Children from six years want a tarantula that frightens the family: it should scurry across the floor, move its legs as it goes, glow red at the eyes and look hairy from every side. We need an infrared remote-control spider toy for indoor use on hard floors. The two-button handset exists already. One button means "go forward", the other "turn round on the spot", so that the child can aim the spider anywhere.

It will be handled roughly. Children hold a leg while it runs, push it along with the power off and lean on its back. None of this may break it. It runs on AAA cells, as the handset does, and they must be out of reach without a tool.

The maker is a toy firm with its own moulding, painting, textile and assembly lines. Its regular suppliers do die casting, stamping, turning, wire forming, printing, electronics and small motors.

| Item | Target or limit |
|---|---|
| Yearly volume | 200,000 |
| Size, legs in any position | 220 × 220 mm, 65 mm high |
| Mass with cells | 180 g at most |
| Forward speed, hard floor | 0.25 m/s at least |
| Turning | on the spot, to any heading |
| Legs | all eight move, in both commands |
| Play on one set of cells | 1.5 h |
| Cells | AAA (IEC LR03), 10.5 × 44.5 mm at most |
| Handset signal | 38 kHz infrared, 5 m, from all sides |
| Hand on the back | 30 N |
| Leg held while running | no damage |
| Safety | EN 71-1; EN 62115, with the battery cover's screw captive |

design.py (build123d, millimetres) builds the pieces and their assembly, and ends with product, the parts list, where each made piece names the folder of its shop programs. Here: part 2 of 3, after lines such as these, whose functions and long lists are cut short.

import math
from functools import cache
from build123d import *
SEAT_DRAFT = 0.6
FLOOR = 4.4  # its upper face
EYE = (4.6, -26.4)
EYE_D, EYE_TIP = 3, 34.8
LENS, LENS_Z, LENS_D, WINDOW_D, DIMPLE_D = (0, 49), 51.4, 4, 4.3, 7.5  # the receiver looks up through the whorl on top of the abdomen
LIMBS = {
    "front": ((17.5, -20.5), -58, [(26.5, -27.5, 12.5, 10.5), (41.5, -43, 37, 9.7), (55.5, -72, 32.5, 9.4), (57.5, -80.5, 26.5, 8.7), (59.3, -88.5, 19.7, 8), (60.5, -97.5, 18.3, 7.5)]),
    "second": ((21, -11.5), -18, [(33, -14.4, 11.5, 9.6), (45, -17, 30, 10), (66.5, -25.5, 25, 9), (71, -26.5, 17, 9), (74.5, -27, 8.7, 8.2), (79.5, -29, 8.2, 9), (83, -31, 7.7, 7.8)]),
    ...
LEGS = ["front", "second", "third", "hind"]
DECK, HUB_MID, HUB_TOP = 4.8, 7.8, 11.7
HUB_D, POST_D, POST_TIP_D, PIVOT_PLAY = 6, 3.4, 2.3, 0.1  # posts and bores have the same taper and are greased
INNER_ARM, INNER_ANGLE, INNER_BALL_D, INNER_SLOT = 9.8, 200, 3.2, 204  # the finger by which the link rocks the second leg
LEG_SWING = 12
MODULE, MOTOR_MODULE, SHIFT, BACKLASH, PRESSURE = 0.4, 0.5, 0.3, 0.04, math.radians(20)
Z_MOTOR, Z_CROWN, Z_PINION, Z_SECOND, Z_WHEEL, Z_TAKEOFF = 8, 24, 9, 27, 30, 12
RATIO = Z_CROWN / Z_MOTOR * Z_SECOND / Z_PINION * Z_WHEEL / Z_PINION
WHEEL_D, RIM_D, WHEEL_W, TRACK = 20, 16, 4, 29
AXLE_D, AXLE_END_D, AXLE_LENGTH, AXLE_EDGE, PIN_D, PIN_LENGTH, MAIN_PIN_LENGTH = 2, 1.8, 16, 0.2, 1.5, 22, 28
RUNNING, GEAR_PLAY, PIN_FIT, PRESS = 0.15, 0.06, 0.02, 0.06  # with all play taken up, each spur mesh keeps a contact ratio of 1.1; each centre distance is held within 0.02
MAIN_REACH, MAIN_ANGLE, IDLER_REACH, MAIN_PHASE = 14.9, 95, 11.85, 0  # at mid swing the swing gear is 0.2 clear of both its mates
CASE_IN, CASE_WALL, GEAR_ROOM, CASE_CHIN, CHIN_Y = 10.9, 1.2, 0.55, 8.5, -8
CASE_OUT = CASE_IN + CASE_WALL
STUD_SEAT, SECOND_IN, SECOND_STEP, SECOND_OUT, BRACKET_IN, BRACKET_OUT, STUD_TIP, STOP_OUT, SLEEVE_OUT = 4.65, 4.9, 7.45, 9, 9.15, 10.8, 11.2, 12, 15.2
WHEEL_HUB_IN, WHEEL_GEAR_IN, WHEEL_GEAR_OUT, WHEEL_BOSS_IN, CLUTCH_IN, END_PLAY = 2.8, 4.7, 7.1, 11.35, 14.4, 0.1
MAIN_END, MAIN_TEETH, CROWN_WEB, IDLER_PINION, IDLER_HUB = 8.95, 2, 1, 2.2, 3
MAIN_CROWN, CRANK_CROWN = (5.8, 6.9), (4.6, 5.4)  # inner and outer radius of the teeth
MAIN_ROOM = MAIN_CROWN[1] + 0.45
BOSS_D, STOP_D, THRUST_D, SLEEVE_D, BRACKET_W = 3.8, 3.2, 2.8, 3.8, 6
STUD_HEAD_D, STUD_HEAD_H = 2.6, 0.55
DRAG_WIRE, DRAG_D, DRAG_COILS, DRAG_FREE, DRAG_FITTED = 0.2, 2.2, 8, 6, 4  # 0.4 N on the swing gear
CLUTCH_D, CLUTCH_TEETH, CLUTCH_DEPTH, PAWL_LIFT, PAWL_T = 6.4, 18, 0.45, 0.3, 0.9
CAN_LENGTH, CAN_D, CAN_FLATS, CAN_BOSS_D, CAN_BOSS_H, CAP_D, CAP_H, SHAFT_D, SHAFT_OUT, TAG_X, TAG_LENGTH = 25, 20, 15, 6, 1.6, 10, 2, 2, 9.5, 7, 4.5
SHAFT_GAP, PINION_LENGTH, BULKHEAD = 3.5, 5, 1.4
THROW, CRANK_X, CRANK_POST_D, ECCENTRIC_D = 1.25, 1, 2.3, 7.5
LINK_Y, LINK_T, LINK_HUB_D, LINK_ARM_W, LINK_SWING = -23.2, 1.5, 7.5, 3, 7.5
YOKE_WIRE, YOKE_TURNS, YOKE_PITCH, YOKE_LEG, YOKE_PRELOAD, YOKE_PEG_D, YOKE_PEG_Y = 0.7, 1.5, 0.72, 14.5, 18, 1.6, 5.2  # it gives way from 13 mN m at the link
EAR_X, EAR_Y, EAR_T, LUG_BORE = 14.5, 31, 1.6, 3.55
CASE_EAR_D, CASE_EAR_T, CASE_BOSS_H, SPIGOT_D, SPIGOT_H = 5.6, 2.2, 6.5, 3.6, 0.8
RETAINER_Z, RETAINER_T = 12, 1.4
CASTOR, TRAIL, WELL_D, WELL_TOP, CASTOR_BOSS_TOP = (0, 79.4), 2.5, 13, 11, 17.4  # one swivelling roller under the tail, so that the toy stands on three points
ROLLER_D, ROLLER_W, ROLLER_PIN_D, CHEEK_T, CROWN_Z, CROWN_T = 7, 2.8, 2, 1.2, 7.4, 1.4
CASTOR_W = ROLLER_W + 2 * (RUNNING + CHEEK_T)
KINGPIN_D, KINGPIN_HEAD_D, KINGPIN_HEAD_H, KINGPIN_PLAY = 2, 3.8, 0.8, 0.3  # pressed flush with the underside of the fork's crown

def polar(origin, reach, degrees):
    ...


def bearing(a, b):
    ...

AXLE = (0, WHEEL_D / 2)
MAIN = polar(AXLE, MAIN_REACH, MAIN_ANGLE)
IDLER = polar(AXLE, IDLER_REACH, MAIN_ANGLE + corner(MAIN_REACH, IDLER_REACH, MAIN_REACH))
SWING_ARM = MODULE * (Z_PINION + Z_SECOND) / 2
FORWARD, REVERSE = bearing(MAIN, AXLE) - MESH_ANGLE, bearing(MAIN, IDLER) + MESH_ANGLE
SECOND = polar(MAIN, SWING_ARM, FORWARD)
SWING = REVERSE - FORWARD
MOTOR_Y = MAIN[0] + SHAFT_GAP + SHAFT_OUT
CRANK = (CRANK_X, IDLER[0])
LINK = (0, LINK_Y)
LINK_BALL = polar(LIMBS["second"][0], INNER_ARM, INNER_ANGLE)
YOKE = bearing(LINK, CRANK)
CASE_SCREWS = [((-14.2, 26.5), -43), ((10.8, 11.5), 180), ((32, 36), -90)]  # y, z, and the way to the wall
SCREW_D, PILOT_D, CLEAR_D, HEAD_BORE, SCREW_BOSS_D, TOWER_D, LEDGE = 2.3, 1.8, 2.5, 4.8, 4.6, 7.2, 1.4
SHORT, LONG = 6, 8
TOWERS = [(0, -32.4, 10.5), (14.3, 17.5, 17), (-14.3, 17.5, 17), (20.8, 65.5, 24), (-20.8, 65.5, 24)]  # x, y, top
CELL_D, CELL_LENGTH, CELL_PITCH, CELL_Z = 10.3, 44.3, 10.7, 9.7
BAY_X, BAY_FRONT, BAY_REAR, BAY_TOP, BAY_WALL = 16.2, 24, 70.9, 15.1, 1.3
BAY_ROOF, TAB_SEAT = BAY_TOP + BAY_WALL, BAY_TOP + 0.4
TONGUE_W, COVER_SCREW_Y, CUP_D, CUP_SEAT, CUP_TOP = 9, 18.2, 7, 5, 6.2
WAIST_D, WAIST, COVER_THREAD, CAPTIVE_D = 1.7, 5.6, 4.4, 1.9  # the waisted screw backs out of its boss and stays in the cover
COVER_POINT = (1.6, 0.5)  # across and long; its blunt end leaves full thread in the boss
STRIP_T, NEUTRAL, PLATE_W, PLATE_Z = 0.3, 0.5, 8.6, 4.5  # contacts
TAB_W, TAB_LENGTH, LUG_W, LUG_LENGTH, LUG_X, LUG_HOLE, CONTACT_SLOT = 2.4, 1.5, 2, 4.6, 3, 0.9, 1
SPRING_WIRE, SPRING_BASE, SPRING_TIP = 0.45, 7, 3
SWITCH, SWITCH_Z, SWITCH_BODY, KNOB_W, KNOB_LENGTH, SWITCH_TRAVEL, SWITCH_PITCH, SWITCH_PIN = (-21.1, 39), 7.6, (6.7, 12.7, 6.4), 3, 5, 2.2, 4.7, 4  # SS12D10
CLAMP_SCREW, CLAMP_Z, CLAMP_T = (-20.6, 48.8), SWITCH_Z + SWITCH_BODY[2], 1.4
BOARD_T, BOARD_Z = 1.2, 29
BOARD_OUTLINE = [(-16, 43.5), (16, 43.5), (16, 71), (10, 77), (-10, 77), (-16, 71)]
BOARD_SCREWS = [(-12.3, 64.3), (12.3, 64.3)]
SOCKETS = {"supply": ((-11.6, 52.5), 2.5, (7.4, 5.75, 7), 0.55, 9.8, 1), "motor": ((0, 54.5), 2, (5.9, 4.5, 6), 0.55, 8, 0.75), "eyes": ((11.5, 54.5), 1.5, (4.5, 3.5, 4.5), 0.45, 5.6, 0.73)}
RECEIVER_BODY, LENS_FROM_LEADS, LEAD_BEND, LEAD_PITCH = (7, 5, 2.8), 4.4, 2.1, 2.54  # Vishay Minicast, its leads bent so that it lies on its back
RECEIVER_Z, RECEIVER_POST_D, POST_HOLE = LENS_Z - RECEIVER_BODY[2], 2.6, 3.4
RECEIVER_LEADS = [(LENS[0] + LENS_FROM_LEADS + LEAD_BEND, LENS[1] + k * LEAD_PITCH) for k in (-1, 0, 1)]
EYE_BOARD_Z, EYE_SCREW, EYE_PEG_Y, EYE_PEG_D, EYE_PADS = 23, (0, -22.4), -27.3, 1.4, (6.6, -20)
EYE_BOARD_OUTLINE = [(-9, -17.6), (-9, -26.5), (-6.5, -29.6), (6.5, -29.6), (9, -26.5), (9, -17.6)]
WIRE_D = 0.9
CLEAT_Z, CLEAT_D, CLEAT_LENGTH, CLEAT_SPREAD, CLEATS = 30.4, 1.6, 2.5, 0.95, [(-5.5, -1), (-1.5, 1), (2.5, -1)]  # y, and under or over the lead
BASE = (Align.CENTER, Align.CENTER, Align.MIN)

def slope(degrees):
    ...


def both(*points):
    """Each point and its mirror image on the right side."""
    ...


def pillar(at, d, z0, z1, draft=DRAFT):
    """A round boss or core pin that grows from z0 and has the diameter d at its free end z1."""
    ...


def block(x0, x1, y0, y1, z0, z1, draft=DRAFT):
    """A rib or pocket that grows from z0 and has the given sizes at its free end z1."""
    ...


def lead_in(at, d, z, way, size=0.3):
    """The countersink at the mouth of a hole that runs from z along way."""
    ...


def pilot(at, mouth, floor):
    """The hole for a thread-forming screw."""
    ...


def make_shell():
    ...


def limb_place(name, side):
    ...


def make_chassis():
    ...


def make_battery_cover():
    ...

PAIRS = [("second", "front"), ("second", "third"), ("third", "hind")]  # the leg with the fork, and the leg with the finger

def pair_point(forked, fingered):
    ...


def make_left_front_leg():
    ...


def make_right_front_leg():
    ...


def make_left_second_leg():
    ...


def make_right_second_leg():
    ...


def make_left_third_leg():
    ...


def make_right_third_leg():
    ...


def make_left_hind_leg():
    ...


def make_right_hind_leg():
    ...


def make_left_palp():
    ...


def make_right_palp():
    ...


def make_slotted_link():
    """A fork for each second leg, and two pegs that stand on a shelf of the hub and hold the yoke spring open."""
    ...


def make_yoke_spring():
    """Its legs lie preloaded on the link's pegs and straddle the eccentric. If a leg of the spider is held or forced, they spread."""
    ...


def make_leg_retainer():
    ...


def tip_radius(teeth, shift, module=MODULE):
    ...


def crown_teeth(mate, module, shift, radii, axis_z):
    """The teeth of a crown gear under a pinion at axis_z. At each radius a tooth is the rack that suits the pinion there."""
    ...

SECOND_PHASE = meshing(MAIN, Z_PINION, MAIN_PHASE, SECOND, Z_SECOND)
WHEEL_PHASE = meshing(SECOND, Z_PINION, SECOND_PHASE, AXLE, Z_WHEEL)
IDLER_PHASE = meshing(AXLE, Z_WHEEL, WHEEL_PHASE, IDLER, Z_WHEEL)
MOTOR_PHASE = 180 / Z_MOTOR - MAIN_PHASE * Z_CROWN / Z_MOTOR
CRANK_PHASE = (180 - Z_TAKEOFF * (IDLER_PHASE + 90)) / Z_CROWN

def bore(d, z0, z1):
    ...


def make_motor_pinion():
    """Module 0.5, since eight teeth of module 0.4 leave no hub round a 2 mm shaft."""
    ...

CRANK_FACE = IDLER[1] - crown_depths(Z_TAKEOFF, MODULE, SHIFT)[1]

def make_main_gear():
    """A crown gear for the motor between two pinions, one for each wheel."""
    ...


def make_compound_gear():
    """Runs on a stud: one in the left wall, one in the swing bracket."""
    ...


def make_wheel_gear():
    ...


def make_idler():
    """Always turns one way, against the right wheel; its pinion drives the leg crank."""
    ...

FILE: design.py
def make_leg_crank():
    """A crown gear with the eccentric under it."""
    top = IDLER[1] - 1.95
    with BuildPart() as part:
        add(pillar((0, 0), 2 * CRANK_CROWN[1] + 0.1, CRANK_FACE - CROWN_WEB, CRANK_FACE, 0))
        add(crown_teeth(Z_TAKEOFF, MODULE, SHIFT, CRANK_CROWN, IDLER[1]), rotation=(0, 0, CRANK_PHASE))
        add([pillar((0, 0), 4.6, CRANK_FACE, top), pillar(polar((0, 0), THROW, YOKE), ECCENTRIC_D - 0.04, CRANK_FACE - CROWN_WEB, DECK + 0.4, SEAT_DRAFT)])
        add(Solid.make_cone(ECCENTRIC_D / 2 - 0.42, ECCENTRIC_D / 2 - 0.02, 0.4, Plane((*polar((0, 0), THROW, YOKE), DECK))))
        add([pillar((0, 0), CRANK_POST_D + PIVOT_PLAY - 0.02, DECK, top, SEAT_DRAFT), lead_in((0, 0), CRANK_POST_D + 0.2, DECK, 1, 0.1)], mode=Mode.SUBTRACT)
        add(pillar(polar((0, 0), THROW + 1.8, YOKE), 1.7, DECK, CRANK_FACE - CROWN_WEB), mode=Mode.SUBTRACT)
    return part.part


def make_swing_bracket():
    """Its long sleeve runs on the main gear's pin and keeps the swing gear square."""
    stud = (SWING_ARM, 0)
    with BuildPart() as part:
        with BuildSketch(Plane.XY.offset(BRACKET_IN)):
            SlotCenterPoint((SWING_ARM / 2, 0), stud, BRACKET_W)
        extrude(amount=BRACKET_OUT - BRACKET_IN)
        add([pillar((0, 0), SLEEVE_D, BRACKET_OUT, SLEEVE_OUT, SEAT_DRAFT), pillar(stud, STOP_D, BRACKET_OUT, STOP_OUT, 0)])  # the stop runs in the curved slot of the case
        add([pillar(at, THRUST_D, BRACKET_IN, SECOND_OUT, 0) for at in ((0, 0), stud)])  # the gears run on narrow rings
        add([*bore(PIN_D + GEAR_PLAY, SECOND_OUT, SLEEVE_OUT), *stud_hole(stud)], mode=Mode.SUBTRACT)
    return part.part


def stud_hole(at):
    """The stud is pressed to its floor, which sets the gear's end play."""
    return [pillar(at, PIN_D - PRESS, SECOND_OUT, STUD_TIP, 0), lead_in(at, PIN_D - PRESS, SECOND_OUT, 1, 0.15)]


def stud(d, head_d, head_h, seat, tip):
    """Its tip is knurled; the knurl is not drawn"""
    with BuildPart() as part:
        with BuildSketch(Plane.XZ) as profile:
            Polygon((0, seat - head_h), (head_d / 2, seat - head_h), (head_d / 2, seat), (d / 2, seat), (d / 2, tip - 0.3), (d / 2 - 0.15, tip), (0, tip), align=None)
            fillet(profile.vertices().group_by(Axis.X)[-1].sort_by(Axis.Y)[0], 0.25)
        revolve(axis=Axis.Z)
    return part.part


GEAR_STUD = (PIN_D, STUD_HEAD_D, STUD_HEAD_H, STUD_SEAT, STUD_TIP)
SWING_STUD = (PIN_D, STUD_HEAD_D, STUD_HEAD_H, SECOND_IN - DRAG_FITTED, STUD_TIP)
KINGPIN = (KINGPIN_D, KINGPIN_HEAD_D, KINGPIN_HEAD_H, 0, CASTOR_BOSS_TOP + KINGPIN_PLAY - CROWN_Z)


def make_gear_stud():
    return stud(*GEAR_STUD)


def make_swing_stud():
    return stud(*SWING_STUD)


def make_drag_spring():
    """Presses the swing gear on its bracket; the drag carries the bracket over when the motor reverses."""
    with BuildPart() as part:
        Cylinder(DRAG_D / 2, DRAG_FITTED, align=BASE)
        Cylinder(DRAG_D / 2 - DRAG_WIRE, DRAG_FITTED, align=BASE, mode=Mode.SUBTRACT)
    return part.part


def rod(d, length, edge):
    with BuildPart() as part:
        Cylinder(d / 2, length, align=BASE)
        chamfer(part.edges().filter_by(GeomType.CIRCLE), edge)
    return part.part


AXLE_IN = TRACK / 2 + WHEEL_W / 2 - AXLE_LENGTH
AXLE_STEP = CLUTCH_IN - AXLE_IN
AXLE_PROFILE = [(0, 0), (AXLE_D / 2 - AXLE_EDGE, 0), (AXLE_D / 2, AXLE_EDGE), (AXLE_D / 2, AXLE_STEP), (AXLE_END_D / 2, AXLE_STEP + AXLE_EDGE),
                (AXLE_END_D / 2, AXLE_LENGTH - AXLE_EDGE), (AXLE_END_D / 2 - AXLE_EDGE, AXLE_LENGTH), (0, AXLE_LENGTH)]


def make_half_axle():
    """Knurled under the wheel gear, and on the thinner end that takes the clutch hub; the knurls are not drawn"""
    with BuildPart() as part:
        with BuildSketch(Plane.XZ):
            Polygon(*AXLE_PROFILE, align=None)
        revolve(axis=Axis.Z)
    return part.part


# ================================================================ wheels and castor
RIDGE_W, RIDGE_H, RIM_T, WEB_T, TYRE_STRETCH = 1.2, 0.4, 1, 1.5, 0.025
TOOTH_LAND = 2  # degrees, at the tips and the roots of the clutch hub


def make_wheel():
    """Runs free on its axle, and is driven through two straight leaves whose teeth lie in the clutch hub."""
    rim, side, boss = RIM_D / 2, WHEEL_W / 2, BOSS_D / 2
    half = [(rim - RIM_T, side), (rim - 0.25, side), (rim, side - 0.25), (rim, RIDGE_W / 2), (rim + RIDGE_H, RIDGE_W / 4)]
    tip, face = CLUTCH_D / 2 - PAWL_LIFT, CLUTCH_D / 2 + RUNNING
    with BuildPart() as part:
        with BuildSketch(Plane.XZ):
            Polygon(*half, *[(r, -z) for r, z in half[::-1]], align=None)
        revolve(axis=Axis.Z)
        with BuildSketch(Plane.XY.offset(-side)):
            with PolarLocations(0, 2):
                Polygon((-rim, face), (-0.7, face), (-0.21, tip), (0.21, tip), (0.7, face), (0.7, face + PAWL_T), (-rim, face + PAWL_T), align=None)
            Circle(rim - RIM_T / 2, mode=Mode.INTERSECT)
        extrude(amount=WHEEL_W)
        with BuildSketch(Plane.XY.offset(-side)):
            Rectangle(RIM_D, BOSS_D + 0.2)
            Circle(rim - RIM_T / 2, mode=Mode.INTERSECT)
        extrude(amount=WEB_T)
        ends = (WHEEL_BOSS_IN - TRACK / 2, CLUTCH_IN - END_PLAY - TRACK / 2)
        add(pillar((0, 0), 2 * boss, *ends, 0))
        add(bore(AXLE_D + GEAR_PLAY, *ends), mode=Mode.SUBTRACT)
    return part.part


def make_clutch_hub():
    """Pressed on the axle up to its shoulder; it keeps the wheel on."""
    tip, root, pitch = CLUTCH_D / 2, CLUTCH_D / 2 - CLUTCH_DEPTH, 360 / CLUTCH_TEETH
    tooth = [(root, TOOTH_LAND / 2), (tip, (pitch - TOOTH_LAND) / 2), (tip, (pitch + TOOTH_LAND) / 2), (root, pitch - TOOTH_LAND / 2)]
    with BuildPart() as part:
        with BuildSketch():
            Polygon(*(polar((0, 0), r, 90 + k * pitch + turn) for k in range(CLUTCH_TEETH) for r, turn in tooth), align=None)
        extrude(amount=AXLE_LENGTH - AXLE_STEP)
        add(bore(AXLE_END_D - PRESS, 0, AXLE_LENGTH - AXLE_STEP), mode=Mode.SUBTRACT)
    return part.part


def make_tyre():
    """Moulded under size and stretched on."""
    rim, side = RIM_D / 2 * (1 - TYRE_STRETCH), WHEEL_W / 2
    with BuildPart() as part:
        with BuildSketch(Plane.XZ) as profile:
            half = [(WHEEL_D / 2, side), (rim, side), (rim, RIDGE_W / 2 + 0.03), (rim + RIDGE_H + 0.03, RIDGE_W / 4 + 0.03)]
            Polygon(*half, *[(r, -z) for r, z in half[::-1]], align=None)
            fillet(profile.vertices().group_by(Axis.X)[-1], 0.9)
        revolve(axis=Axis.Z)
    return part.part


def make_roller():
    rim, side = ROLLER_D / 2, ROLLER_W / 2
    half = [((ROLLER_PIN_D + PIVOT_PLAY) / 2, side - 0.2), (ROLLER_PIN_D / 2 + 0.25, side), (2.1, side), (2.3, side - 0.2), (rim, side - 0.2)]
    with BuildPart() as part:
        with BuildSketch(Plane.XZ) as profile:
            Polygon(*half, *[(r, -z) for r, z in half[::-1]], align=None)
            fillet(profile.vertices().group_by(Axis.X)[-1], 0.9)
        revolve(axis=Axis.Z)
    return part.part


def roller_bore(length):
    return Solid.make_cylinder((ROLLER_PIN_D - PRESS) / 2, length, Plane((-CASTOR_W / 2 - 0.3, TRAIL, ROLLER_D / 2), z_dir=(1, 0, 0)))


def make_castor_fork():
    top, eye = CROWN_Z + CROWN_T, ROLLER_PIN_D / 2 + 1.1
    with BuildPart() as part:
        with BuildSketch(Plane.YZ):
            with Locations((TRAIL, ROLLER_D / 2)):
                Circle(eye)
            Polygon(polar((TRAIL, ROLLER_D / 2), eye, 210), (TRAIL + eye, ROLLER_D / 2), (TRAIL + eye + 0.1, top), (-2.6, top), (-2.55, CROWN_Z), align=None)
        extrude(amount=CASTOR_W, both=True)
        add(block(-CASTOR_W / 2, CASTOR_W / 2, -10, 10, top, 1, SEAT_DRAFT), mode=Mode.INTERSECT)
        add(block(-ROLLER_W / 2 - 0.1, ROLLER_W / 2 + 0.1, -10, 10, 0, CROWN_Z, SEAT_DRAFT), mode=Mode.SUBTRACT)
        add([pillar((0, 0), SCREW_BOSS_D, top, WELL_TOP - 0.2), pillar((0, 0), KINGPIN_D + 1.4, top, WELL_TOP, 0)])  # it swivels on a narrow ring
        add([*bore(KINGPIN_D - PRESS, CROWN_Z, WELL_TOP), roller_bore(2 * CASTOR_W)], mode=Mode.SUBTRACT)
    return part.part


def make_kingpin():
    return stud(*KINGPIN)


def make_roller_pin():
    """Knurled at one end; the knurl is not drawn"""
    return rod(ROLLER_PIN_D, CASTOR_W, AXLE_EDGE)


# ================================================================ gearbox
# Each half is drawn on its parting face: its x is the spider's y, its y the height, and its z runs outward to the left.
def chamber(grow, z):
    """The outline round wheel gear, idler and main gear, carried on below the floor."""
    wheel = tip_radius(Z_WHEEL, -SHIFT) + GEAR_ROOM + grow
    circles = [((IDLER[0], -10), wheel), ((AXLE[0], -10), wheel), (AXLE, wheel), (MAIN, MAIN_ROOM + grow), (IDLER, wheel)]
    normals = [bearing(a, b) - math.degrees(math.acos((r - s) / math.dist(a, b))) for (a, r), (b, s) in zip(circles, circles[1:] + circles[:1])]
    spot = lambda k, angle: Vector(*polar(circles[k % 5][0], circles[k % 5][1], angle), z)
    edges = []
    for k, (before, after) in enumerate(zip(normals[-1:] + normals, normals)):
        edges += [Edge.make_three_point_arc(spot(k, before), spot(k, before + (after - before) % 360 / 2), spot(k, after)), Edge.make_line(spot(k, after), spot(k + 1, after))]
    return Wire(edges)


def drafted(outline, grow, height):
    return Solid.make_loft([outline(grow + abs(height) * slope(SEAT_DRAFT), 0), outline(grow, height)], ruled=True)


def sleeve(y0, y1, grow, side):
    """Half the motor's can, grown on all sides."""
    radius, flat = CAN_D / 2 + grow, CAN_FLATS / 2 + grow - 0.04
    return block(y0, y1, MAIN[1] - flat, MAIN[1] + flat, 0, side * (radius + 0.1), SEAT_DRAFT) & Solid.make_cylinder(radius, 80, Plane((-20, MAIN[1], 0), z_dir=(1, 0, 0)))


def case_room(side):
    rear = MOTOR_Y + CAN_LENGTH
    with BuildPart() as part:
        add([drafted(chamber, 0, side * CASE_IN), sleeve(MAIN[0] + 1, MOTOR_Y - BULKHEAD, 0.05, side), sleeve(MOTOR_Y + 0.08, rear, 0.05, side)])
        add(Solid.make_cylinder(CAN_BOSS_D / 2 + 0.05, 4, Plane((MOTOR_Y - 3, MAIN[1], 0), z_dir=(1, 0, 0))))
        add(block(rear - 1, rear + 3, MAIN[1] - CAP_D / 2 - 0.05, MAIN[1] + CAP_D / 2 + 0.05, 0, side * 9, SEAT_DRAFT))
    return part.part


def swing_slot():
    """Its two ends stop the bracket where the swing gear is in full mesh."""
    slack = math.degrees(0.2 / SWING_ARM)
    with BuildSketch() as plan:
        SlotArc(CenterArc(MAIN, SWING_ARM, REVERSE + slack, -SWING - 2 * slack, mode=Mode.PRIVATE), STOP_D + 0.4)
    return plan.face()


@cache
def case_half(side):
    wall, outside = side * CASE_IN, side * CASE_OUT
    pin_end = PIN_LENGTH / 2 + 0.1
    main_end = pin_end if side > 0 else PIN_LENGTH / 2 - MAIN_PIN_LENGTH - 0.1
    with BuildPart() as part:
        add([drafted(chamber, CASE_WALL, outside), sleeve(MAIN[0] + 1, MOTOR_Y + CAN_LENGTH + CASE_WALL, CASE_WALL + 0.05, side)])
        for at, way in CASE_SCREWS:
            height = side * (CASE_EAR_T if side > 0 else CASE_BOSS_H)
            add([pillar(at, CASE_EAR_D, 0, height, SEAT_DRAFT), Pos(*at) * Rot(0, 0, way) * block(0, 3.8, -1.9, 1.9, 0, height - side * 0.2, SEAT_DRAFT)])
        add(block(LINK_Y - 3.1, IDLER[0] - 7, CASE_CHIN - 1, RETAINER_Z - 0.02, 0, side * 3.2, SEAT_DRAFT))  # lug round the link's post
        add(block(EAR_Y - 3, EAR_Y + 3, MAIN[1] - EAR_T / 2 + 0.03, MAIN[1] + EAR_T / 2 - 0.03, side * 10.2, side * (EAR_X + 2.6), SEAT_DRAFT))
        add([pillar((y, CLEAT_Z + over * CLEAT_SPREAD), CLEAT_D, outside, outside + side * CLEAT_LENGTH) for y, over in CLEATS])  # an eye lead is woven between them, clear of the wheel
        add(case_room(side), mode=Mode.SUBTRACT)
        # the open foot stands on the chassis; link and leg arms pass under the chin
        add([block(-30, 30, -30, FLOOR + 0.12, -side * 0.1, side * 14, -SEAT_DRAFT), block(-30, CHIN_Y, -30, CASE_CHIN + 0.1, -side * 0.1, side * 14, -SEAT_DRAFT)], mode=Mode.SUBTRACT)
        add(block(BAY_FRONT - BAY_WALL - 0.8, 60, 0, BAY_ROOF + 1.4, -side * 0.1, side * 14, -SEAT_DRAFT), mode=Mode.SUBTRACT)  # room for the battery bay
        # bosses for the axle and the pins
        add([pillar(AXLE, BOSS_D, wall, side * (WHEEL_GEAR_OUT + END_PLAY), SEAT_DRAFT), pillar(AXLE, BOSS_D + 2.4, wall, side * (CASE_IN - 0.8), 0)])
        add(pillar(IDLER, BOSS_D - 0.4, wall, IDLER_HUB + END_PLAY if side > 0 else -WHEEL_GEAR_OUT - END_PLAY, SEAT_DRAFT))
        if side > 0:
            main_mouth = MAIN_END + END_PLAY
            add(pillar(MAIN, THRUST_D + 0.2, wall, main_mouth, 0))
        else:  # a turret over the bracket's sleeve carries the end of the main pin
            main_mouth = -SLEEVE_OUT - 0.05
            add([pillar(MAIN, SLEEVE_D + 0.5 + 2 * CASE_WALL, outside, main_mouth - CASE_WALL, SEAT_DRAFT), pillar(MAIN, BOSS_D, outside, main_end - 0.9, SEAT_DRAFT)])
            add(pillar(MAIN, SLEEVE_D + 0.5, wall, main_mouth, SEAT_DRAFT), mode=Mode.SUBTRACT)
        add([pillar(AXLE, AXLE_D + GEAR_PLAY, 0, outside, 0), lead_in(AXLE, AXLE_D + GEAR_PLAY, side * (WHEEL_GEAR_OUT + END_PLAY), side, 0.15)], mode=Mode.SUBTRACT)
        add(pillar(AXLE, BOSS_D + 0.5, outside, side * (WHEEL_BOSS_IN - END_PLAY), 0), mode=Mode.SUBTRACT)  # room for the wheel's boss
        add([pillar(MAIN, PIN_D + PIN_FIT, 0, main_end, 0), pillar(IDLER, PIN_D + PIN_FIT, 0, side * pin_end, 0)], mode=Mode.SUBTRACT)
        add([lead_in(MAIN, PIN_D, main_mouth, side), lead_in(IDLER, PIN_D, IDLER_HUB + END_PLAY if side > 0 else -WHEEL_GEAR_OUT - END_PLAY, side)], mode=Mode.SUBTRACT)
        add(Solid.make_cylinder(LUG_BORE / 2, 10, Plane((LINK_Y, FLOOR, 0), z_dir=(0, 1, 0))), mode=Mode.SUBTRACT)
        add([Solid.make_cylinder(CLEAR_D / 2, 4, Plane((EAR_Y, MAIN[1] - 2, side * EAR_X), z_dir=(0, 1, 0))), block(EAR_Y - CLEAR_D / 2, EAR_Y + CLEAR_D / 2, MAIN[1] - 2, MAIN[1] + 2, side * (EAR_X + 3), side * EAR_X)], mode=Mode.SUBTRACT)
        if side > 0:
            add(pillar(SECOND, BOSS_D, wall, SECOND_OUT, 0))
            add(stud_hole(SECOND), mode=Mode.SUBTRACT)
            add([s for at, _ in CASE_SCREWS for s in (pillar(at, SPIGOT_D + RUNNING, 0, SPIGOT_H + 0.1), pillar(at, CLEAR_D, 0, CASE_EAR_T, 0))], mode=Mode.SUBTRACT)
        else:
            extrude(Pos(0, 0, outside) * swing_slot(), CASE_WALL, dir=(0, 0, 1), mode=Mode.SUBTRACT)
            add([pillar(at, SPIGOT_D - 0.1, 0, SPIGOT_H, 3) for at, _ in CASE_SCREWS])
            add([pilot(at, SPIGOT_H, -CASE_BOSS_H)[0] for at, _ in CASE_SCREWS], mode=Mode.SUBTRACT)
    return part.part


def make_left_case():
    return case_half(1)


def make_right_case():
    return case_half(-1)


# ================================================================ battery contacts
# Drawn as stamped: x along the wall, y upward from the lower edge, z out of the wall toward the cell.
PLATE_H = BAY_TOP - PLATE_Z
TAB_ROOT, BEND_R = TAB_SEAT - PLATE_Z, BAY_WALL / 2 + 0.02
TAB_END = TAB_ROOT + math.pi * (BEND_R + NEUTRAL * STRIP_T) + TAB_LENGTH  # in the flat
BRIDGE_W = CELL_PITCH + PLATE_W


def contact(width, lug, folded=True):
    """Its tab goes up through the roof of the bay and is folded round the wall behind it."""
    with BuildPart() as part:
        with BuildSketch():
            Rectangle(width, PLATE_H, align=(Align.CENTER, Align.MIN))
            Rectangle(TAB_W, TAB_ROOT if folded else TAB_END, align=(Align.CENTER, Align.MIN))
            if lug:
                with Locations((LUG_X, PLATE_H)):
                    Rectangle(LUG_W, LUG_LENGTH, align=(Align.CENTER, Align.MIN))
                with Locations((LUG_X, PLATE_H + LUG_LENGTH - LUG_W / 2)):
                    Circle(LUG_HOLE / 2, mode=Mode.SUBTRACT)
        extrude(amount=STRIP_T)
        if folded:
            with BuildSketch(Plane.YZ):
                with Locations((TAB_ROOT, -BEND_R)):
                    Circle(BEND_R + STRIP_T)
                    Circle(BEND_R, mode=Mode.SUBTRACT)
                    Rectangle(2, 4, align=(Align.MAX, Align.CENTER), mode=Mode.SUBTRACT)
                with Locations((TAB_ROOT, -2 * BEND_R)):
                    Rectangle(TAB_LENGTH, STRIP_T, align=Align.MAX)
            extrude(amount=TAB_W / 2, both=True)
    return part.part


def make_bridge_contact():
    return contact(BRIDGE_W, lug=False)


def make_end_contact():
    return contact(PLATE_W, lug=True)


# ================================================================ switch clamp
def make_switch_clamp():
    """Keeps the switch in its pocket against a finger; its straight edge lies along the bay, so that one screw will do."""
    inner, outer = -BAY_X - BAY_WALL - 0.3, SWITCH[0] - SWITCH_BODY[0] / 2
    front, rear = SWITCH[1] - SWITCH_BODY[1] / 2 - 0.8, CLAMP_SCREW[1] + 2.8
    with BuildPart() as part:
        with BuildSketch(Plane.XY.offset(CLAMP_Z)) as plan:
            Polygon((inner, front), (inner, rear), (outer, rear), (outer, front), align=None)
            fillet(plan.vertices(), 0.8)
            with Locations(SWITCH):
                RectangleRounded(2, 2 * SWITCH_PITCH + 2, 0.5, mode=Mode.SUBTRACT)
            with Locations(CLAMP_SCREW):
                Circle(CLEAR_D / 2, mode=Mode.SUBTRACT)
        extrude(amount=CLAMP_T)
    return part.part


# ================================================================ boards
def socket_pins(name):
    (x, y), pitch = SOCKETS[name][:2]
    return [(x - pitch / 2, y), (x + pitch / 2, y)]

def board(outline, holes):
    with BuildPart() as part:
        with BuildSketch():
            Polygon(*outline, align=None)
            for at, d in holes:
                with Locations(at):
                    Circle(d / 2, mode=Mode.SUBTRACT)
        extrude(amount=BOARD_T, dir=(0, 0, 1))
    return part.part


def make_main_board():
    pins = [(at, SOCKETS[name][-1]) for name in SOCKETS for at in socket_pins(name)]
    return board(BOARD_OUTLINE, [*((at, CLEAR_D) for at in BOARD_SCREWS), (LENS, POST_HOLE), *pins, *((at, 0.9) for at in RECEIVER_LEADS)])


def make_eye_board():
    leads = [(x + k * LEAD_PITCH / 2, y) for x, y in both(EYE) for k in (-1, 1)]
    return board(EYE_BOARD_OUTLINE, [(EYE_SCREW, CLEAR_D), ((0, EYE_PEG_Y), EYE_PEG_D + RUNNING), *((at, 0.9) for at in leads), *((at, 0.7) for at in both(EYE_PADS))])


# ================================================================ bought parts
def make_motor_can():
    with BuildPart() as part:
        with BuildSketch():
            Circle(CAN_D / 2)
            Rectangle(CAN_D, CAN_FLATS, mode=Mode.INTERSECT)
        extrude(amount=-CAN_LENGTH)
        add([pillar((0, 0), CAN_BOSS_D, 0, CAN_BOSS_H, 0), pillar((0, 0), CAP_D, -CAN_LENGTH, -CAN_LENGTH - CAP_H, 0)])
        add([block(x - 0.15, x + 0.15, -1, 1, -CAN_LENGTH, -CAN_LENGTH - TAG_LENGTH, 0) for x in (TAG_X, -TAG_X)])
        add(pillar((0, 0), SHAFT_D + 0.06, CAN_BOSS_H, -CAN_LENGTH - 1, 0), mode=Mode.SUBTRACT)
    return part.part


def make_motor_rotor():
    with BuildPart() as part:
        add(rod(SHAFT_D, SHAFT_OUT + CAN_LENGTH + 0.9, 0.2).translate((0, 0, -CAN_LENGTH - 0.9)))
    return part.part


def make_capacitor():
    """A ceramic disc whose leads reach the motor's two tags."""
    with BuildPart() as part:
        Cylinder(2.2, 1.8)
        fillet(part.edges().filter_by(GeomType.CIRCLE), 0.6)
        Cylinder(0.25, 2 * TAG_X - 0.3, rotation=(0, 90, 0))
    return part.part


def make_screw(length, waist=0, point=(0.5, 1.84)):
    tip_d, taper = point
    with BuildPart() as part:
        with BuildSketch(Plane.XZ):
            Polygon((0, -length), (tip_d / 2, -length), (SCREW_D / 2, taper - length), (SCREW_D / 2, 0), (2.2, 0), (2.2, 1.1), (1.9, 1.6), (1.45, 1.9), (0, 1.9), align=None)
        revolve(axis=Axis.Z)
        if waist:
            add(pillar((0, 0), SCREW_D, 0, -waist, 0).cut(pillar((0, 0), WAIST_D, 0, -waist, 0)), mode=Mode.SUBTRACT)
        add([block(-0.5, 0.5, -0.15, 0.15, 2, 0.8, 0), block(-1.2, 1.2, -0.25, 0.25, 2, 1.1, 0), block(-0.25, 0.25, -1.2, 1.2, 2, 1.1, 0)], mode=Mode.SUBTRACT)
    return part.part


def make_cell():
    with BuildPart() as part:
        Cylinder(CELL_D / 2, CELL_LENGTH - 1.2, align=BASE)
        chamfer(part.edges().filter_by(GeomType.CIRCLE), 0.4)
        Cylinder(1.85, CELL_LENGTH, align=BASE)
    return part.part


def make_cell_spring():
    """Its coils nest, so it can be pressed flat. It stands 4.5 high when free, and is drawn a little into its cell."""
    turns, steps = 3.5, 42
    height = BAY_REAR - BAY_FRONT - 2 * STRIP_T - CELL_LENGTH + 0.3 - SPRING_WIRE
    coil = lambda t: (*polar((0, 0), SPRING_BASE / 2 + (SPRING_TIP - SPRING_BASE) / 2 * t, 360 * turns * t), SPRING_WIRE / 2 + height * min(max((t - 0.2) / 0.7, 0), 1))
    with BuildPart() as part:
        with BuildLine() as path:
            Spline(*(coil(k / steps) for k in range(steps + 1)))
        with BuildSketch(Plane(path.line @ 0, z_dir=path.line % 0)):
            Circle(SPRING_WIRE / 2)
        sweep(is_frenet=True)
    return part.part


def make_eye():
    """A flangeless T-1 lamp; its tip is at z = 0."""
    with BuildPart() as part:
        add([pillar((0, 0), EYE_D, -5.3, -EYE_D / 2, 0), Solid.make_sphere(EYE_D / 2, Plane((0, 0, -EYE_D / 2)), 0, 90)])
        add([block(x - 0.25, x + 0.25, -0.25, 0.25, -5.3, EYE_BOARD_Z - 0.8 - EYE_TIP, 0) for x in (-LEAD_PITCH / 2, LEAD_PITCH / 2)])
    return part.part


def make_receiver():
    """It lies on its back, with the middle of its lens on the z axis."""
    long, wide, thick = RECEIVER_BODY
    bend, lead = LENS_FROM_LEADS + LEAD_BEND, 0.22
    with BuildPart() as part:
        add([block(LENS_FROM_LEADS - long, LENS_FROM_LEADS, -wide / 2 - 0.3, wide / 2 + 0.3, 0, thick / 2, 0), block(LENS_FROM_LEADS - long, LENS_FROM_LEADS, -wide / 2, wide / 2, 0, thick, 0)])
        add(Solid.make_sphere(LENS_D / 2, Plane((0, 0, thick)), 0, 90))
        for y in (-LEAD_PITCH, 0, LEAD_PITCH):
            add([block(LENS_FROM_LEADS, bend + lead, y - lead, y + lead, 0.9 - lead, 0.9 + lead, 0), block(bend - lead, bend + lead, y - lead, y + lead, 0.9, BOARD_Z - 0.6 - RECEIVER_Z, 0)])
    return part.part


def make_socket(name):
    _, pitch, (wide, deep, high), offset, _, _ = SOCKETS[name]
    with BuildPart() as part:
        with Locations((0, offset, 0)):
            Box(wide, deep, high, align=BASE)
        add([block(0.5 - wide / 2, wide / 2 - 0.5, offset - deep / 2 + 0.5, offset + deep / 2 - 0.5, high, 1.5, 0), block(-0.5, 0.5, 0, offset + deep, high, 2, 0)], mode=Mode.SUBTRACT)
        add([block(x - pitch / 8, x + pitch / 8, -pitch / 8, pitch / 8, 0, -BOARD_T - 1.5, 0) for x in (-pitch / 2, pitch / 2)])
    return part.part


def make_plug(name):
    _, _, (wide, deep, _), offset, top, _ = SOCKETS[name]
    front, back = offset - deep / 2 + 0.48, offset + deep / 2 - 0.48
    with BuildPart() as part:
        add([block(0.48 - wide / 2, wide / 2 - 0.48, front, back, 1.5, top, 0), block(0.05 - wide / 2, wide / 2 - 0.05, front, back, top - 1, top, 0)])
        add(block(-0.4, 0.4, 0, offset + deep / 2, 2.5, top, 0))  # key
    return part.part


def make_switch_body():
    wide, long, high = SWITCH_BODY
    knob = KNOB_W / 2 + 0.05
    with BuildPart() as part:
        Box(wide, long, high, align=BASE)
        add(block(-2.05, 2.05, -3.5 - SWITCH_TRAVEL / 2, 3.5 + SWITCH_TRAVEL / 2, 0.4, 3.1, 0), mode=Mode.SUBTRACT)
        add(block(-knob, knob, -knob - SWITCH_TRAVEL / 2, knob + SWITCH_TRAVEL / 2, 0, 0.4, 0), mode=Mode.SUBTRACT)
        add([block(-0.6, 0.6, k * SWITCH_PITCH - 0.3, k * SWITCH_PITCH + 0.3, high, high + SWITCH_PIN, 0) for k in (-1, 0, 1)])
    return part.part


def make_switch_slider():
    with BuildPart() as part:
        add([block(-2, 2, -3.5, 3.5, 0.45, 3.05, 0), block(-KNOB_W / 2, KNOB_W / 2, -KNOB_W / 2, KNOB_W / 2, 0.45, -KNOB_LENGTH, 0)])
    return part.part


# ================================================================ places
def across(at, x=0, way=1, turn=0):
    """The place of a piece whose z runs along the spider's x (way 1) or against it; turn is seen from the left."""
    return Plane((x, *at), x_dir=(0, *polar((0, 0), 1, turn)), z_dir=(way, 0, 0)).location


def on_wall(x, y):
    way = 1 if y == BAY_FRONT else -1
    return Plane((x, y, PLATE_Z), x_dir=(-way, 0, 0), z_dir=(0, way, 0)).location


def on_board(name):
    return Pos(*SOCKETS[name][0], BOARD_TOP)


MOTOR_AT = Plane((0, MOTOR_Y, MAIN[1]), x_dir=(1, 0, 0), z_dir=(0, -1, 0)).location
UPSIDE_DOWN = Rot(180, 0, 0)
BOARD_TOP = BOARD_Z + BOARD_T
ROLLER = (CASTOR[1] + TRAIL, ROLLER_D / 2)
YOKE_Z = DECK + LINK_T + YOKE_WIRE / 2

if __name__ == "__main__":
    long_screw, short_screw, cell = make_screw(LONG), make_screw(SHORT), make_cell()
    compound_gear, wheel_gear, half_axle, clutch_hub = make_compound_gear(), make_wheel_gear(), make_half_axle(), make_clutch_hub()
    wheel, tyre, eye = make_wheel(), make_tyre(), make_eye()
    bridge, end_contact, spring = make_bridge_contact(), make_end_contact(), make_cell_spring()
    assembly = Compound(children=[
        Location() * make_chassis(),  # Chassis-1
        Location() * make_shell(),  # Shell-1
        Location() * make_battery_cover(),  # Battery cover-1
        limb_place("front", 1) * make_left_front_leg(),  # Left front leg-1
        limb_place("front", -1) * make_right_front_leg(),  # Right front leg-1
        limb_place("second", 1) * make_left_second_leg(),  # Left second leg-1
        limb_place("second", -1) * make_right_second_leg(),  # Right second leg-1
        limb_place("third", 1) * make_left_third_leg(),  # Left third leg-1
        limb_place("third", -1) * make_right_third_leg(),  # Right third leg-1
        limb_place("hind", 1) * make_left_hind_leg(),  # Left hind leg-1
        limb_place("hind", -1) * make_right_hind_leg(),  # Right hind leg-1
        limb_place("palp", 1) * make_left_palp(),  # Left palp-1
        limb_place("palp", -1) * make_right_palp(),  # Right palp-1
        Pos(*LINK) * make_slotted_link(),  # Slotted link-1
        Pos(*LINK, YOKE_Z) * Rot(0, 0, YOKE + 90) * make_yoke_spring(),  # Yoke spring-1
        Pos(*CRANK) * make_leg_crank(),  # Leg crank-1
        Location() * make_leg_retainer(),  # Leg retainer-1
        across((0, 0)) * make_left_case(),  # Left case-1
        across((0, 0)) * make_right_case(),  # Right case-1
        MOTOR_AT * make_motor_can(),  # Motor can-1
        MOTOR_AT * make_motor_rotor(),  # Motor rotor-1
        MOTOR_AT * Pos(0, 0, SHAFT_OUT - PINION_LENGTH - 0.3) * Rot(0, 0, MOTOR_PHASE) * make_motor_pinion(),  # Motor pinion-1
        MOTOR_AT * Pos(0, 0, -CAN_LENGTH - CAP_H - 1.3) * make_capacitor(),  # Capacitor-1
        across(MAIN, 0, -1, MAIN_PHASE) * make_main_gear(),  # Main gear-1
        *[across(SECOND, 0, way, SECOND_PHASE) * compound_gear for way in (1, -1)],  # Compound gear
        across(SECOND) * make_gear_stud(),  # Gear stud-1
        across(SECOND, 0, -1) * make_swing_stud(),  # Swing stud-1
        across(SECOND, DRAG_FITTED - SECOND_IN, -1) * make_drag_spring(),  # Drag spring-1
        across(MAIN, 0, -1, FORWARD) * make_swing_bracket(),  # Swing bracket-1
        across(IDLER, turn=IDLER_PHASE) * make_idler(),  # Idler-1
        across(MAIN, PIN_LENGTH / 2, -1) * rod(PIN_D, MAIN_PIN_LENGTH, 0.15),  # Main pin-1
        across(IDLER, PIN_LENGTH / 2, -1) * rod(PIN_D, PIN_LENGTH, 0.15),  # Gear pin-1
        *[across(AXLE, 0, way, WHEEL_PHASE) * wheel_gear for way in (1, -1)],  # Wheel gear
        *[across(AXLE, way * AXLE_IN, way) * half_axle for way in (1, -1)],  # Half axle
        *[across(AXLE, way * TRACK / 2, way) * wheel for way in (1, -1)],  # Wheel
        *[across(AXLE, way * TRACK / 2, way) * tyre for way in (1, -1)],  # Tyre
        *[across(AXLE, way * CLUTCH_IN, way) * clutch_hub for way in (1, -1)],  # Clutch hub
        Pos(*CASTOR) * make_castor_fork(),  # Castor fork-1
        Pos(*CASTOR, CASTOR_BOSS_TOP + KINGPIN_PLAY) * UPSIDE_DOWN * make_kingpin(),  # Kingpin-1
        across(ROLLER) * make_roller(),  # Roller-1
        across(ROLLER, -CASTOR_W / 2) * make_roller_pin(),  # Roller pin-1
        *[on_wall(x, y) * bridge for x, y in ((CELL_PITCH / 2, BAY_FRONT), (-CELL_PITCH / 2, BAY_REAR))],  # Bridge contact
        *[on_wall(x, y) * end_contact for x, y in ((-CELL_PITCH, BAY_FRONT), (CELL_PITCH, BAY_REAR))],  # End contact
        *[on_wall(x, y) * Pos(0, CELL_Z - PLATE_Z, STRIP_T) * spring for x, y in ((-CELL_PITCH, BAY_REAR), (CELL_PITCH, BAY_REAR), (0, BAY_FRONT))],  # Cell spring
        *[Pos(x, BAY_FRONT + STRIP_T + CELL_LENGTH, CELL_Z) * Rot(90, 0, 0) * cell for x in (-CELL_PITCH, CELL_PITCH)],  # Cell
        Pos(0, BAY_REAR - STRIP_T - CELL_LENGTH, CELL_Z) * Rot(-90, 0, 0) * cell,  # Cell-3
        Pos(*SWITCH, SWITCH_Z) * make_switch_body(),  # Switch body-1
        Pos(SWITCH[0], SWITCH[1] - SWITCH_TRAVEL / 2, SWITCH_Z) * make_switch_slider(),  # Switch slider-1
        Location() * make_switch_clamp(),  # Switch clamp-1
        Pos(0, 0, BOARD_Z) * make_main_board(),  # Main board-1
        Pos(*LENS, RECEIVER_Z) * make_receiver(),  # Infrared receiver-1
        on_board("supply") * make_socket("supply"),  # Supply socket-1
        on_board("supply") * make_plug("supply"),  # Supply plug-1
        on_board("motor") * make_socket("motor"),  # Socket-1
        on_board("motor") * make_plug("motor"),  # Plug-1
        on_board("eyes") * make_socket("eyes"),  # Eye socket-1
        on_board("eyes") * make_plug("eyes"),  # Eye plug-1
        Pos(0, 0, EYE_BOARD_Z) * make_eye_board(),  # Eye board-1
        *[Pos(*at, EYE_TIP) * eye for at in both(EYE)],  # Eye
        *[across(at, CASE_EAR_T) * long_screw for at, _ in CASE_SCREWS],  # Long screw
        *[Pos(x, y, top - LEDGE) * UPSIDE_DOWN * long_screw for x, y, top in TOWERS],  # Long screw
        *[Pos(*at, MAIN[1] + EAR_T / 2) * long_screw for at in both((EAR_X, EAR_Y))],  # Long screw
        *[Pos(*at, RETAINER_Z + RETAINER_T) * short_screw for at in both(LIMBS["palp"][0])],  # Short screw
        Pos(*CLAMP_SCREW, CLAMP_Z + CLAMP_T) * short_screw,  # Short screw-3
        *[Pos(*at, BOARD_TOP) * short_screw for at in BOARD_SCREWS],  # Short screw
        Pos(*EYE_SCREW, EYE_BOARD_Z + BOARD_T) * short_screw,  # Short screw-6
        Pos(0, COVER_SCREW_Y, CUP_SEAT) * UPSIDE_DOWN * make_screw(WAIST + COVER_THREAD, WAIST, COVER_POINT),  # Cover screw-1
    ])

    SIDES = {"left": 1, "right": -1}
    X, Y, Z = [1, 0, 0], [0, 1, 0], [0, 0, 1]
    UP, DOWN, LEFT, RIGHT = Z, [0, 0, -1], X, [-1, 0, 0]
    FLOCK = "#17171b paint"  # nylon flock on adhesive, masked at hubs, necks, holes and seam, and on the chassis at belly and leg openings too; its pile is counted in the skin
    BLACK, WHITE = "black plastic", "white plastic"
    MOTOR = "130 brushed DC motor 3-4.5 V, 9000 rpm at 0.6 mN m, 1.3 A stalled, knurled shaft end"
    SLIDE_SWITCH = "slide switch SS12D10G5, 3 A"

    def made(name, material, finish, **more):
        return {name: {"folder": name.lower().replace(" ", "_"), "material": material, "finish": finish, **more}}

    def connector(name, grams):
        return {"bought": name, "material": "PA6", "finish": WHITE, "grams": grams}

    def hinge(name, at, axis, on="frame", **more):
        return {"name": name, "type": "hinge", "on": on, "moves": name, "at": list(at), "axis": axis, **more}

    def mesh(follows, drive, ratio, *between):
        return {"follows": follows, "drive": drive, "ratio": ratio, "between": list(between)}

    def slot(slotted, pinned, pin, way, side=1, z=DECK + LINK_T / 2):
        """The ball of one lever in the fork of another, whose slot has the bearing way on the left side."""
        along = polar((0, 0), 1, way)
        return {"between": [slotted, pinned], "type": "slot", "at": [side * pin[0], pin[1], z], "axis": Z, "along": [side * along[0], along[1], 0]}

    def put(copies, way, travel):
        return {"put": [copies] if isinstance(copies, str) else copies, "from": way, "travel": travel}

    def numbered(name, first, last):
        return [f"{name}-{k}" for k in range(first, last + 1)]

    def wire(colour, *points):
        return {"d": WIRE_D, "finish": f"{colour} plastic", "through": [["frame", list(at), list(way)] for at, way in points]}

    def plug_pin(name, k):
        (x, y), (offset, top) = socket_pins(name)[k], SOCKETS[name][3:5]
        return (x, y + offset, BOARD_TOP + top), DOWN

    def switch_pin(k):
        return SWITCH[0], SWITCH[1] + k * SWITCH_PITCH, CLAMP_Z + SWITCH_PIN - 0.5

    def eye_lead(side):
        woven = [((side * (CASE_OUT + 0.9), y, CLEAT_Z + over * (CLEAT_SPREAD - (CLEAT_D + WIRE_D) / 2 - 0.1)), Y) for y, over in CLEATS]
        return [((side * EYE_PADS[0], EYE_PADS[1], EYE_BOARD_Z + BOARD_T), UP), ((side * 10, -15.5, 29.5), (side * 0.6, 1, 0.1)), *woven,
                ((side * 11.1, 14, CLEAT_Z), Y), ((side * 11.1, 22, CLEAT_Z), Y)]

    SPRING_PLATES = {1: "Bridge contact-2", 2: "End contact-2", 3: "Bridge contact-1"}
    PLUGS = {"Supply plug-1": "Supply socket-1", "Plug-1": "Socket-1", "Eye plug-1": "Eye socket-1"}
    LUG_TOP = BAY_TOP + LUG_LENGTH
    TAG_Y = MOTOR_Y + CAN_LENGTH + TAG_LENGTH - 0.5
    LIMB_PIECES = [f"{side.title()} {name}{'' if name == 'palp' else ' leg'}" for name in LIMBS for side in SIDES]
    AXLE_TORQUE = 0.0006 * RATIO * 0.6  # both wheels together, after the losses in three meshes and the drag spring

    product = {
        "name": "Infrared remote-control tarantula",
        "yearly": 200000,
        "pieces": {
            **made("Shell", "ABS", FLOCK), **made("Chassis", "ABS", FLOCK), **made("Battery cover", "ABS", "#17171b plastic"),
            **{k: v for name in LIMB_PIECES for k, v in made(name, "ABS", FLOCK).items()},
            **made("Leg retainer", "ABS", "dark grey plastic"), **made("Left case", "acetal (POM)", "grey plastic"), **made("Right case", "acetal (POM)", "grey plastic"),
            **{k: v for name in ("Slotted link", "Leg crank", "Motor pinion", "Main gear", "Compound gear", "Swing bracket", "Idler", "Wheel gear", "Clutch hub", "Switch clamp") for k, v in made(name, "acetal (POM)", WHITE).items()},
            **{k: v for name in ("Wheel", "Castor fork", "Roller") for k, v in made(name, "acetal (POM)", BLACK).items()}, **made("Tyre", "TPE", "black rubber"),
            **{k: v for name in ("Gear stud", "Swing stud", "Half axle", "Kingpin", "Roller pin") for k, v in made(name, "cold-heading steel C10C", "nickel").items()},
            **made("Drag spring", "stainless steel 304", "steel"), **made("Yoke spring", "spring steel", "steel", flexible=True),
            **made("Bridge contact", "steel DC01", "nickel", set=True), **made("End contact", "steel DC01", "nickel", set=True),  # plain plates; the coil springs do the pressing
            **made("Main board", "FR4", "green"), **made("Eye board", "FR4", "green"),
            "Motor can": {"bought": MOTOR, "material": "steel", "finish": "zinc steel", "grams": 16},
            "Motor rotor": {"bought": MOTOR, "material": "steel", "finish": "steel", "grams": 0.9},
            "Capacitor": {"bought": "ceramic disc capacitor 100 nF 50 V", "material": "ceramic", "finish": "#c8762c plastic", "grams": 0.1},
            "Cell spring": {"bought": "conical battery spring for AAA, wire 0.45, 7 to 3 across, free length 4.5, 1.4 N/mm", "material": "spring steel", "finish": "nickel", "grams": 0.07, "flexible": True},
            "Main pin": {"bought": "ISO2338 1.5x28"},
            "Gear pin": {"bought": "ISO2338 1.5x22"},
            "Long screw": {"bought": "TAPPING 2.3x8"},
            "Short screw": {"bought": "TAPPING 2.3x6"},
            "Cover screw": {"bought": "captive pan head tapping screw 2.3 x 10 for battery covers, blunt end, waisted to 1.7", "material": "steel", "finish": "zinc steel", "grams": 0.35,
                            "threads": [{"male": True, "d": SCREW_D, "pitch": -1.035, "from": [0, 0, -WAIST], "to": [0, 0, -WAIST - COVER_THREAD]}]},
            "Cell": {"bought": "CELL AAA"},
            "Switch body": {"bought": SLIDE_SWITCH, "material": "steel", "finish": "zinc steel", "grams": 1},
            "Switch slider": {"bought": SLIDE_SWITCH, "material": "acetal (POM)", "finish": BLACK, "grams": 0.15},
            "Infrared receiver": {"bought": "infrared receiver TSOP38238, 38 kHz, 2.5-5.5 V", "material": "epoxy", "finish": BLACK, "grams": 0.3},
            "Supply socket": connector("JST B2B-XH-A socket, 2 poles, 3 A", 0.25), "Supply plug": connector("JST XHP-2 keyed plug, 2 poles, 3 A", 0.2),
            "Socket": connector("JST B2B-PH-K socket, 2 poles, 2 A", 0.15), "Plug": connector("JST PHR-2 keyed plug, 2 poles, 2 A", 0.1),
            "Eye socket": connector("JST B2B-ZR socket, 2 poles, 1 A", 0.08), "Eye plug": connector("JST ZHR-2 keyed plug, 2 poles, 1 A", 0.05),
            "Eye": {"bought": "red LED T-1 flangeless, 2 V 10 mA", "material": "epoxy", "finish": "#d81e10 plastic", "grams": 0.1},
        },
        "bodies": {
            "frame": ["Chassis-1"],
            **{f"{side} wheel": [f"{name}-{k}" for name in ("Wheel", "Tyre", "Half axle", "Wheel gear", "Clutch hub")] for k, side in enumerate(SIDES, 1)},
            "second gear": ["Compound gear-1"],
            "main gear": ["Main gear-1"],
            "motor": ["Motor rotor-1", "Motor pinion-1"],
            "swing bracket": ["Swing bracket-1", "Swing stud-1", "Drag spring-1"],
            "swing gear": ["Compound gear-2"],
            "idler": ["Idler-1"],
            "leg crank": ["Leg crank-1"],
            "link": ["Slotted link-1", "Yoke spring-1"],
            **{f"{side} {name} leg": [f"{side.title()} {name} leg-1"] for name in LEGS for side in SIDES},
            "castor": ["Castor fork-1", "Kingpin-1", "Roller pin-1"],
            "roller": ["Roller-1"],
            "power switch": ["Switch slider-1"],
        },
        "joins": [
            *[[f"{a}-{k}", f"{b}-{k}", "press"] for k in (1, 2) for a, b in (("Clutch hub", "Half axle"), ("Wheel gear", "Half axle"), ("Tyre", "Wheel"))],  # the tyres are stretched over a ridge
            *[[plug, socket, "press"] for plug, socket in PLUGS.items()],  # pushed home by hand past a friction lock, and pulled out again
            ["Motor pinion-1", "Motor rotor-1", "press"], ["Gear stud-1", "Left case-1", "press"], ["Swing stud-1", "Swing bracket-1", "press"],
            ["Kingpin-1", "Castor fork-1", "press"], ["Roller pin-1", "Castor fork-1", "press"],
            *[[f"{name} contact-{k}", "Chassis-1", "stake"] for name in ("Bridge", "End") for k in (1, 2)],  # tabs folded round the wall
            *[[f"Cell spring-{k}", plate, "solder"] for k, plate in SPRING_PLATES.items()],
            *[[copy, "Main board-1", "solder"] for copy in ("Infrared receiver-1", *PLUGS.values())],
            ["Eye-1", "Eye board-1", "solder"], ["Eye-2", "Eye board-1", "solder"], ["Capacitor-1", "Motor can-1", "solder"],
        ],
        "joints": [
            hinge("left wheel", (TRACK / 2, *AXLE), X),
            hinge("second gear", (SECOND_STEP, *SECOND), X),
            hinge("main gear", (0, *MAIN), X),
            hinge("motor", (0, MOTOR_Y, MAIN[1]), Y),
            # In reverse, the spring's drag throws the swing gear over from the right wheel gear to the idler. At either end the tooth
            # forces hold the bracket on its stop; that is its "load"
            hinge("swing bracket", (-BRACKET_IN, *MAIN), X, range=[SWING, 0], holds_by="load"),
            hinge("swing gear", (-SECOND_STEP, *SECOND), X, on="swing bracket"),
            hinge("right wheel", (-TRACK / 2, *AXLE), X),
            hinge("idler", (0, *IDLER), X),
            hinge("leg crank", (*CRANK, HUB_MID), Z),
            hinge("link", (*LINK, DECK + LINK_T / 2), Z, range=[-LINK_SWING, LINK_SWING]),
            *[hinge(f"{side} {name} leg", (way * LIMBS[name][0][0], LIMBS[name][0][1], HUB_MID), Z, range=[-LEG_SWING, LEG_SWING]) for name in LEGS for side, way in SIDES.items()],
            hinge("castor", (*CASTOR, WELL_TOP), Z),
            hinge("roller", (0, *ROLLER), X, on="castor"),
            {"name": "power switch", "type": "slide", "on": "frame", "moves": "power switch", "at": [*SWITCH, SWITCH_Z], "axis": Y, "range": [0, SWITCH_TRAVEL], "holds_by": ["Switch slider-1", "Switch body-1"]},
        ],
        "stops": [{"joint": "swing bracket", "at": at, "between": ["Swing bracket-1", "Right case-1"]} for at in (SWING, 0)],
        "couples": [
            mesh("second gear", "left wheel", -Z_WHEEL / Z_PINION, "Compound gear-1", "Wheel gear-1"),
            mesh("main gear", "second gear", -Z_SECOND / Z_PINION, "Main gear-1", "Compound gear-1"),
            mesh("motor", "main gear", -Z_CROWN / Z_MOTOR, "Motor pinion-1", "Main gear-1"),
            # the next two hold going forward; in reverse the swing gear rolls over to the idler, the right wheel goes on forward and the toy spins
            mesh("swing gear", "main gear", -Z_PINION / Z_SECOND, "Compound gear-2", "Main gear-1"),
            mesh("right wheel", "swing gear", -Z_PINION / Z_WHEEL, "Wheel gear-2", "Compound gear-2"),
            mesh("idler", "right wheel", -1, "Idler-1", "Wheel gear-2"),
            mesh("leg crank", "idler", -Z_TAKEOFF / Z_CROWN, "Leg crank-1", "Idler-1"),
        ],
        # neighbours swing against each other, and so do left and right: four legs go forward while four go back
        "loops": [
            slot("link", "leg crank", polar(CRANK, THROW, YOKE), YOKE, z=YOKE_Z + YOKE_TURNS * YOKE_PITCH / 2),
            *[slot("link", f"{side} second leg", LINK_BALL, INNER_SLOT, way) for side, way in SIDES.items()],
            *[slot(f"{side} {a} leg", f"{side} {b} leg", pair_point(a, b), bearing(LIMBS[a][0], LIMBS[b][0]), way, HUB_MID) for a, b in PAIRS for side, way in SIDES.items()],
        ],
        "springs": [{"copy": "Drag spring-1", "from": ["swing bracket", [DRAG_FITTED - SECOND_IN, *SECOND]], "to": ["swing gear", [-SECOND_IN, *SECOND]]}],
        # the one motor drives both wheels and the legs
        "drives": [{"joint": "left wheel", "by": ["Motor can-1", "Motor rotor-1"], "rated": round(AXLE_TORQUE, 4), "peak": round(4 * AXLE_TORQUE, 4), "speed": 9000 / RATIO * 6}],
        "rolls": {"along": [0, -1, 0], "wheels": [["left wheel", "Tyre-1"], ["right wheel", "Tyre-2"], ["roller", "Roller-1"]], "driven_by": "left wheel"},
        "bends": [[f"Cell spring-{k}", f"Cell-{k}"] for k in SPRING_PLATES],
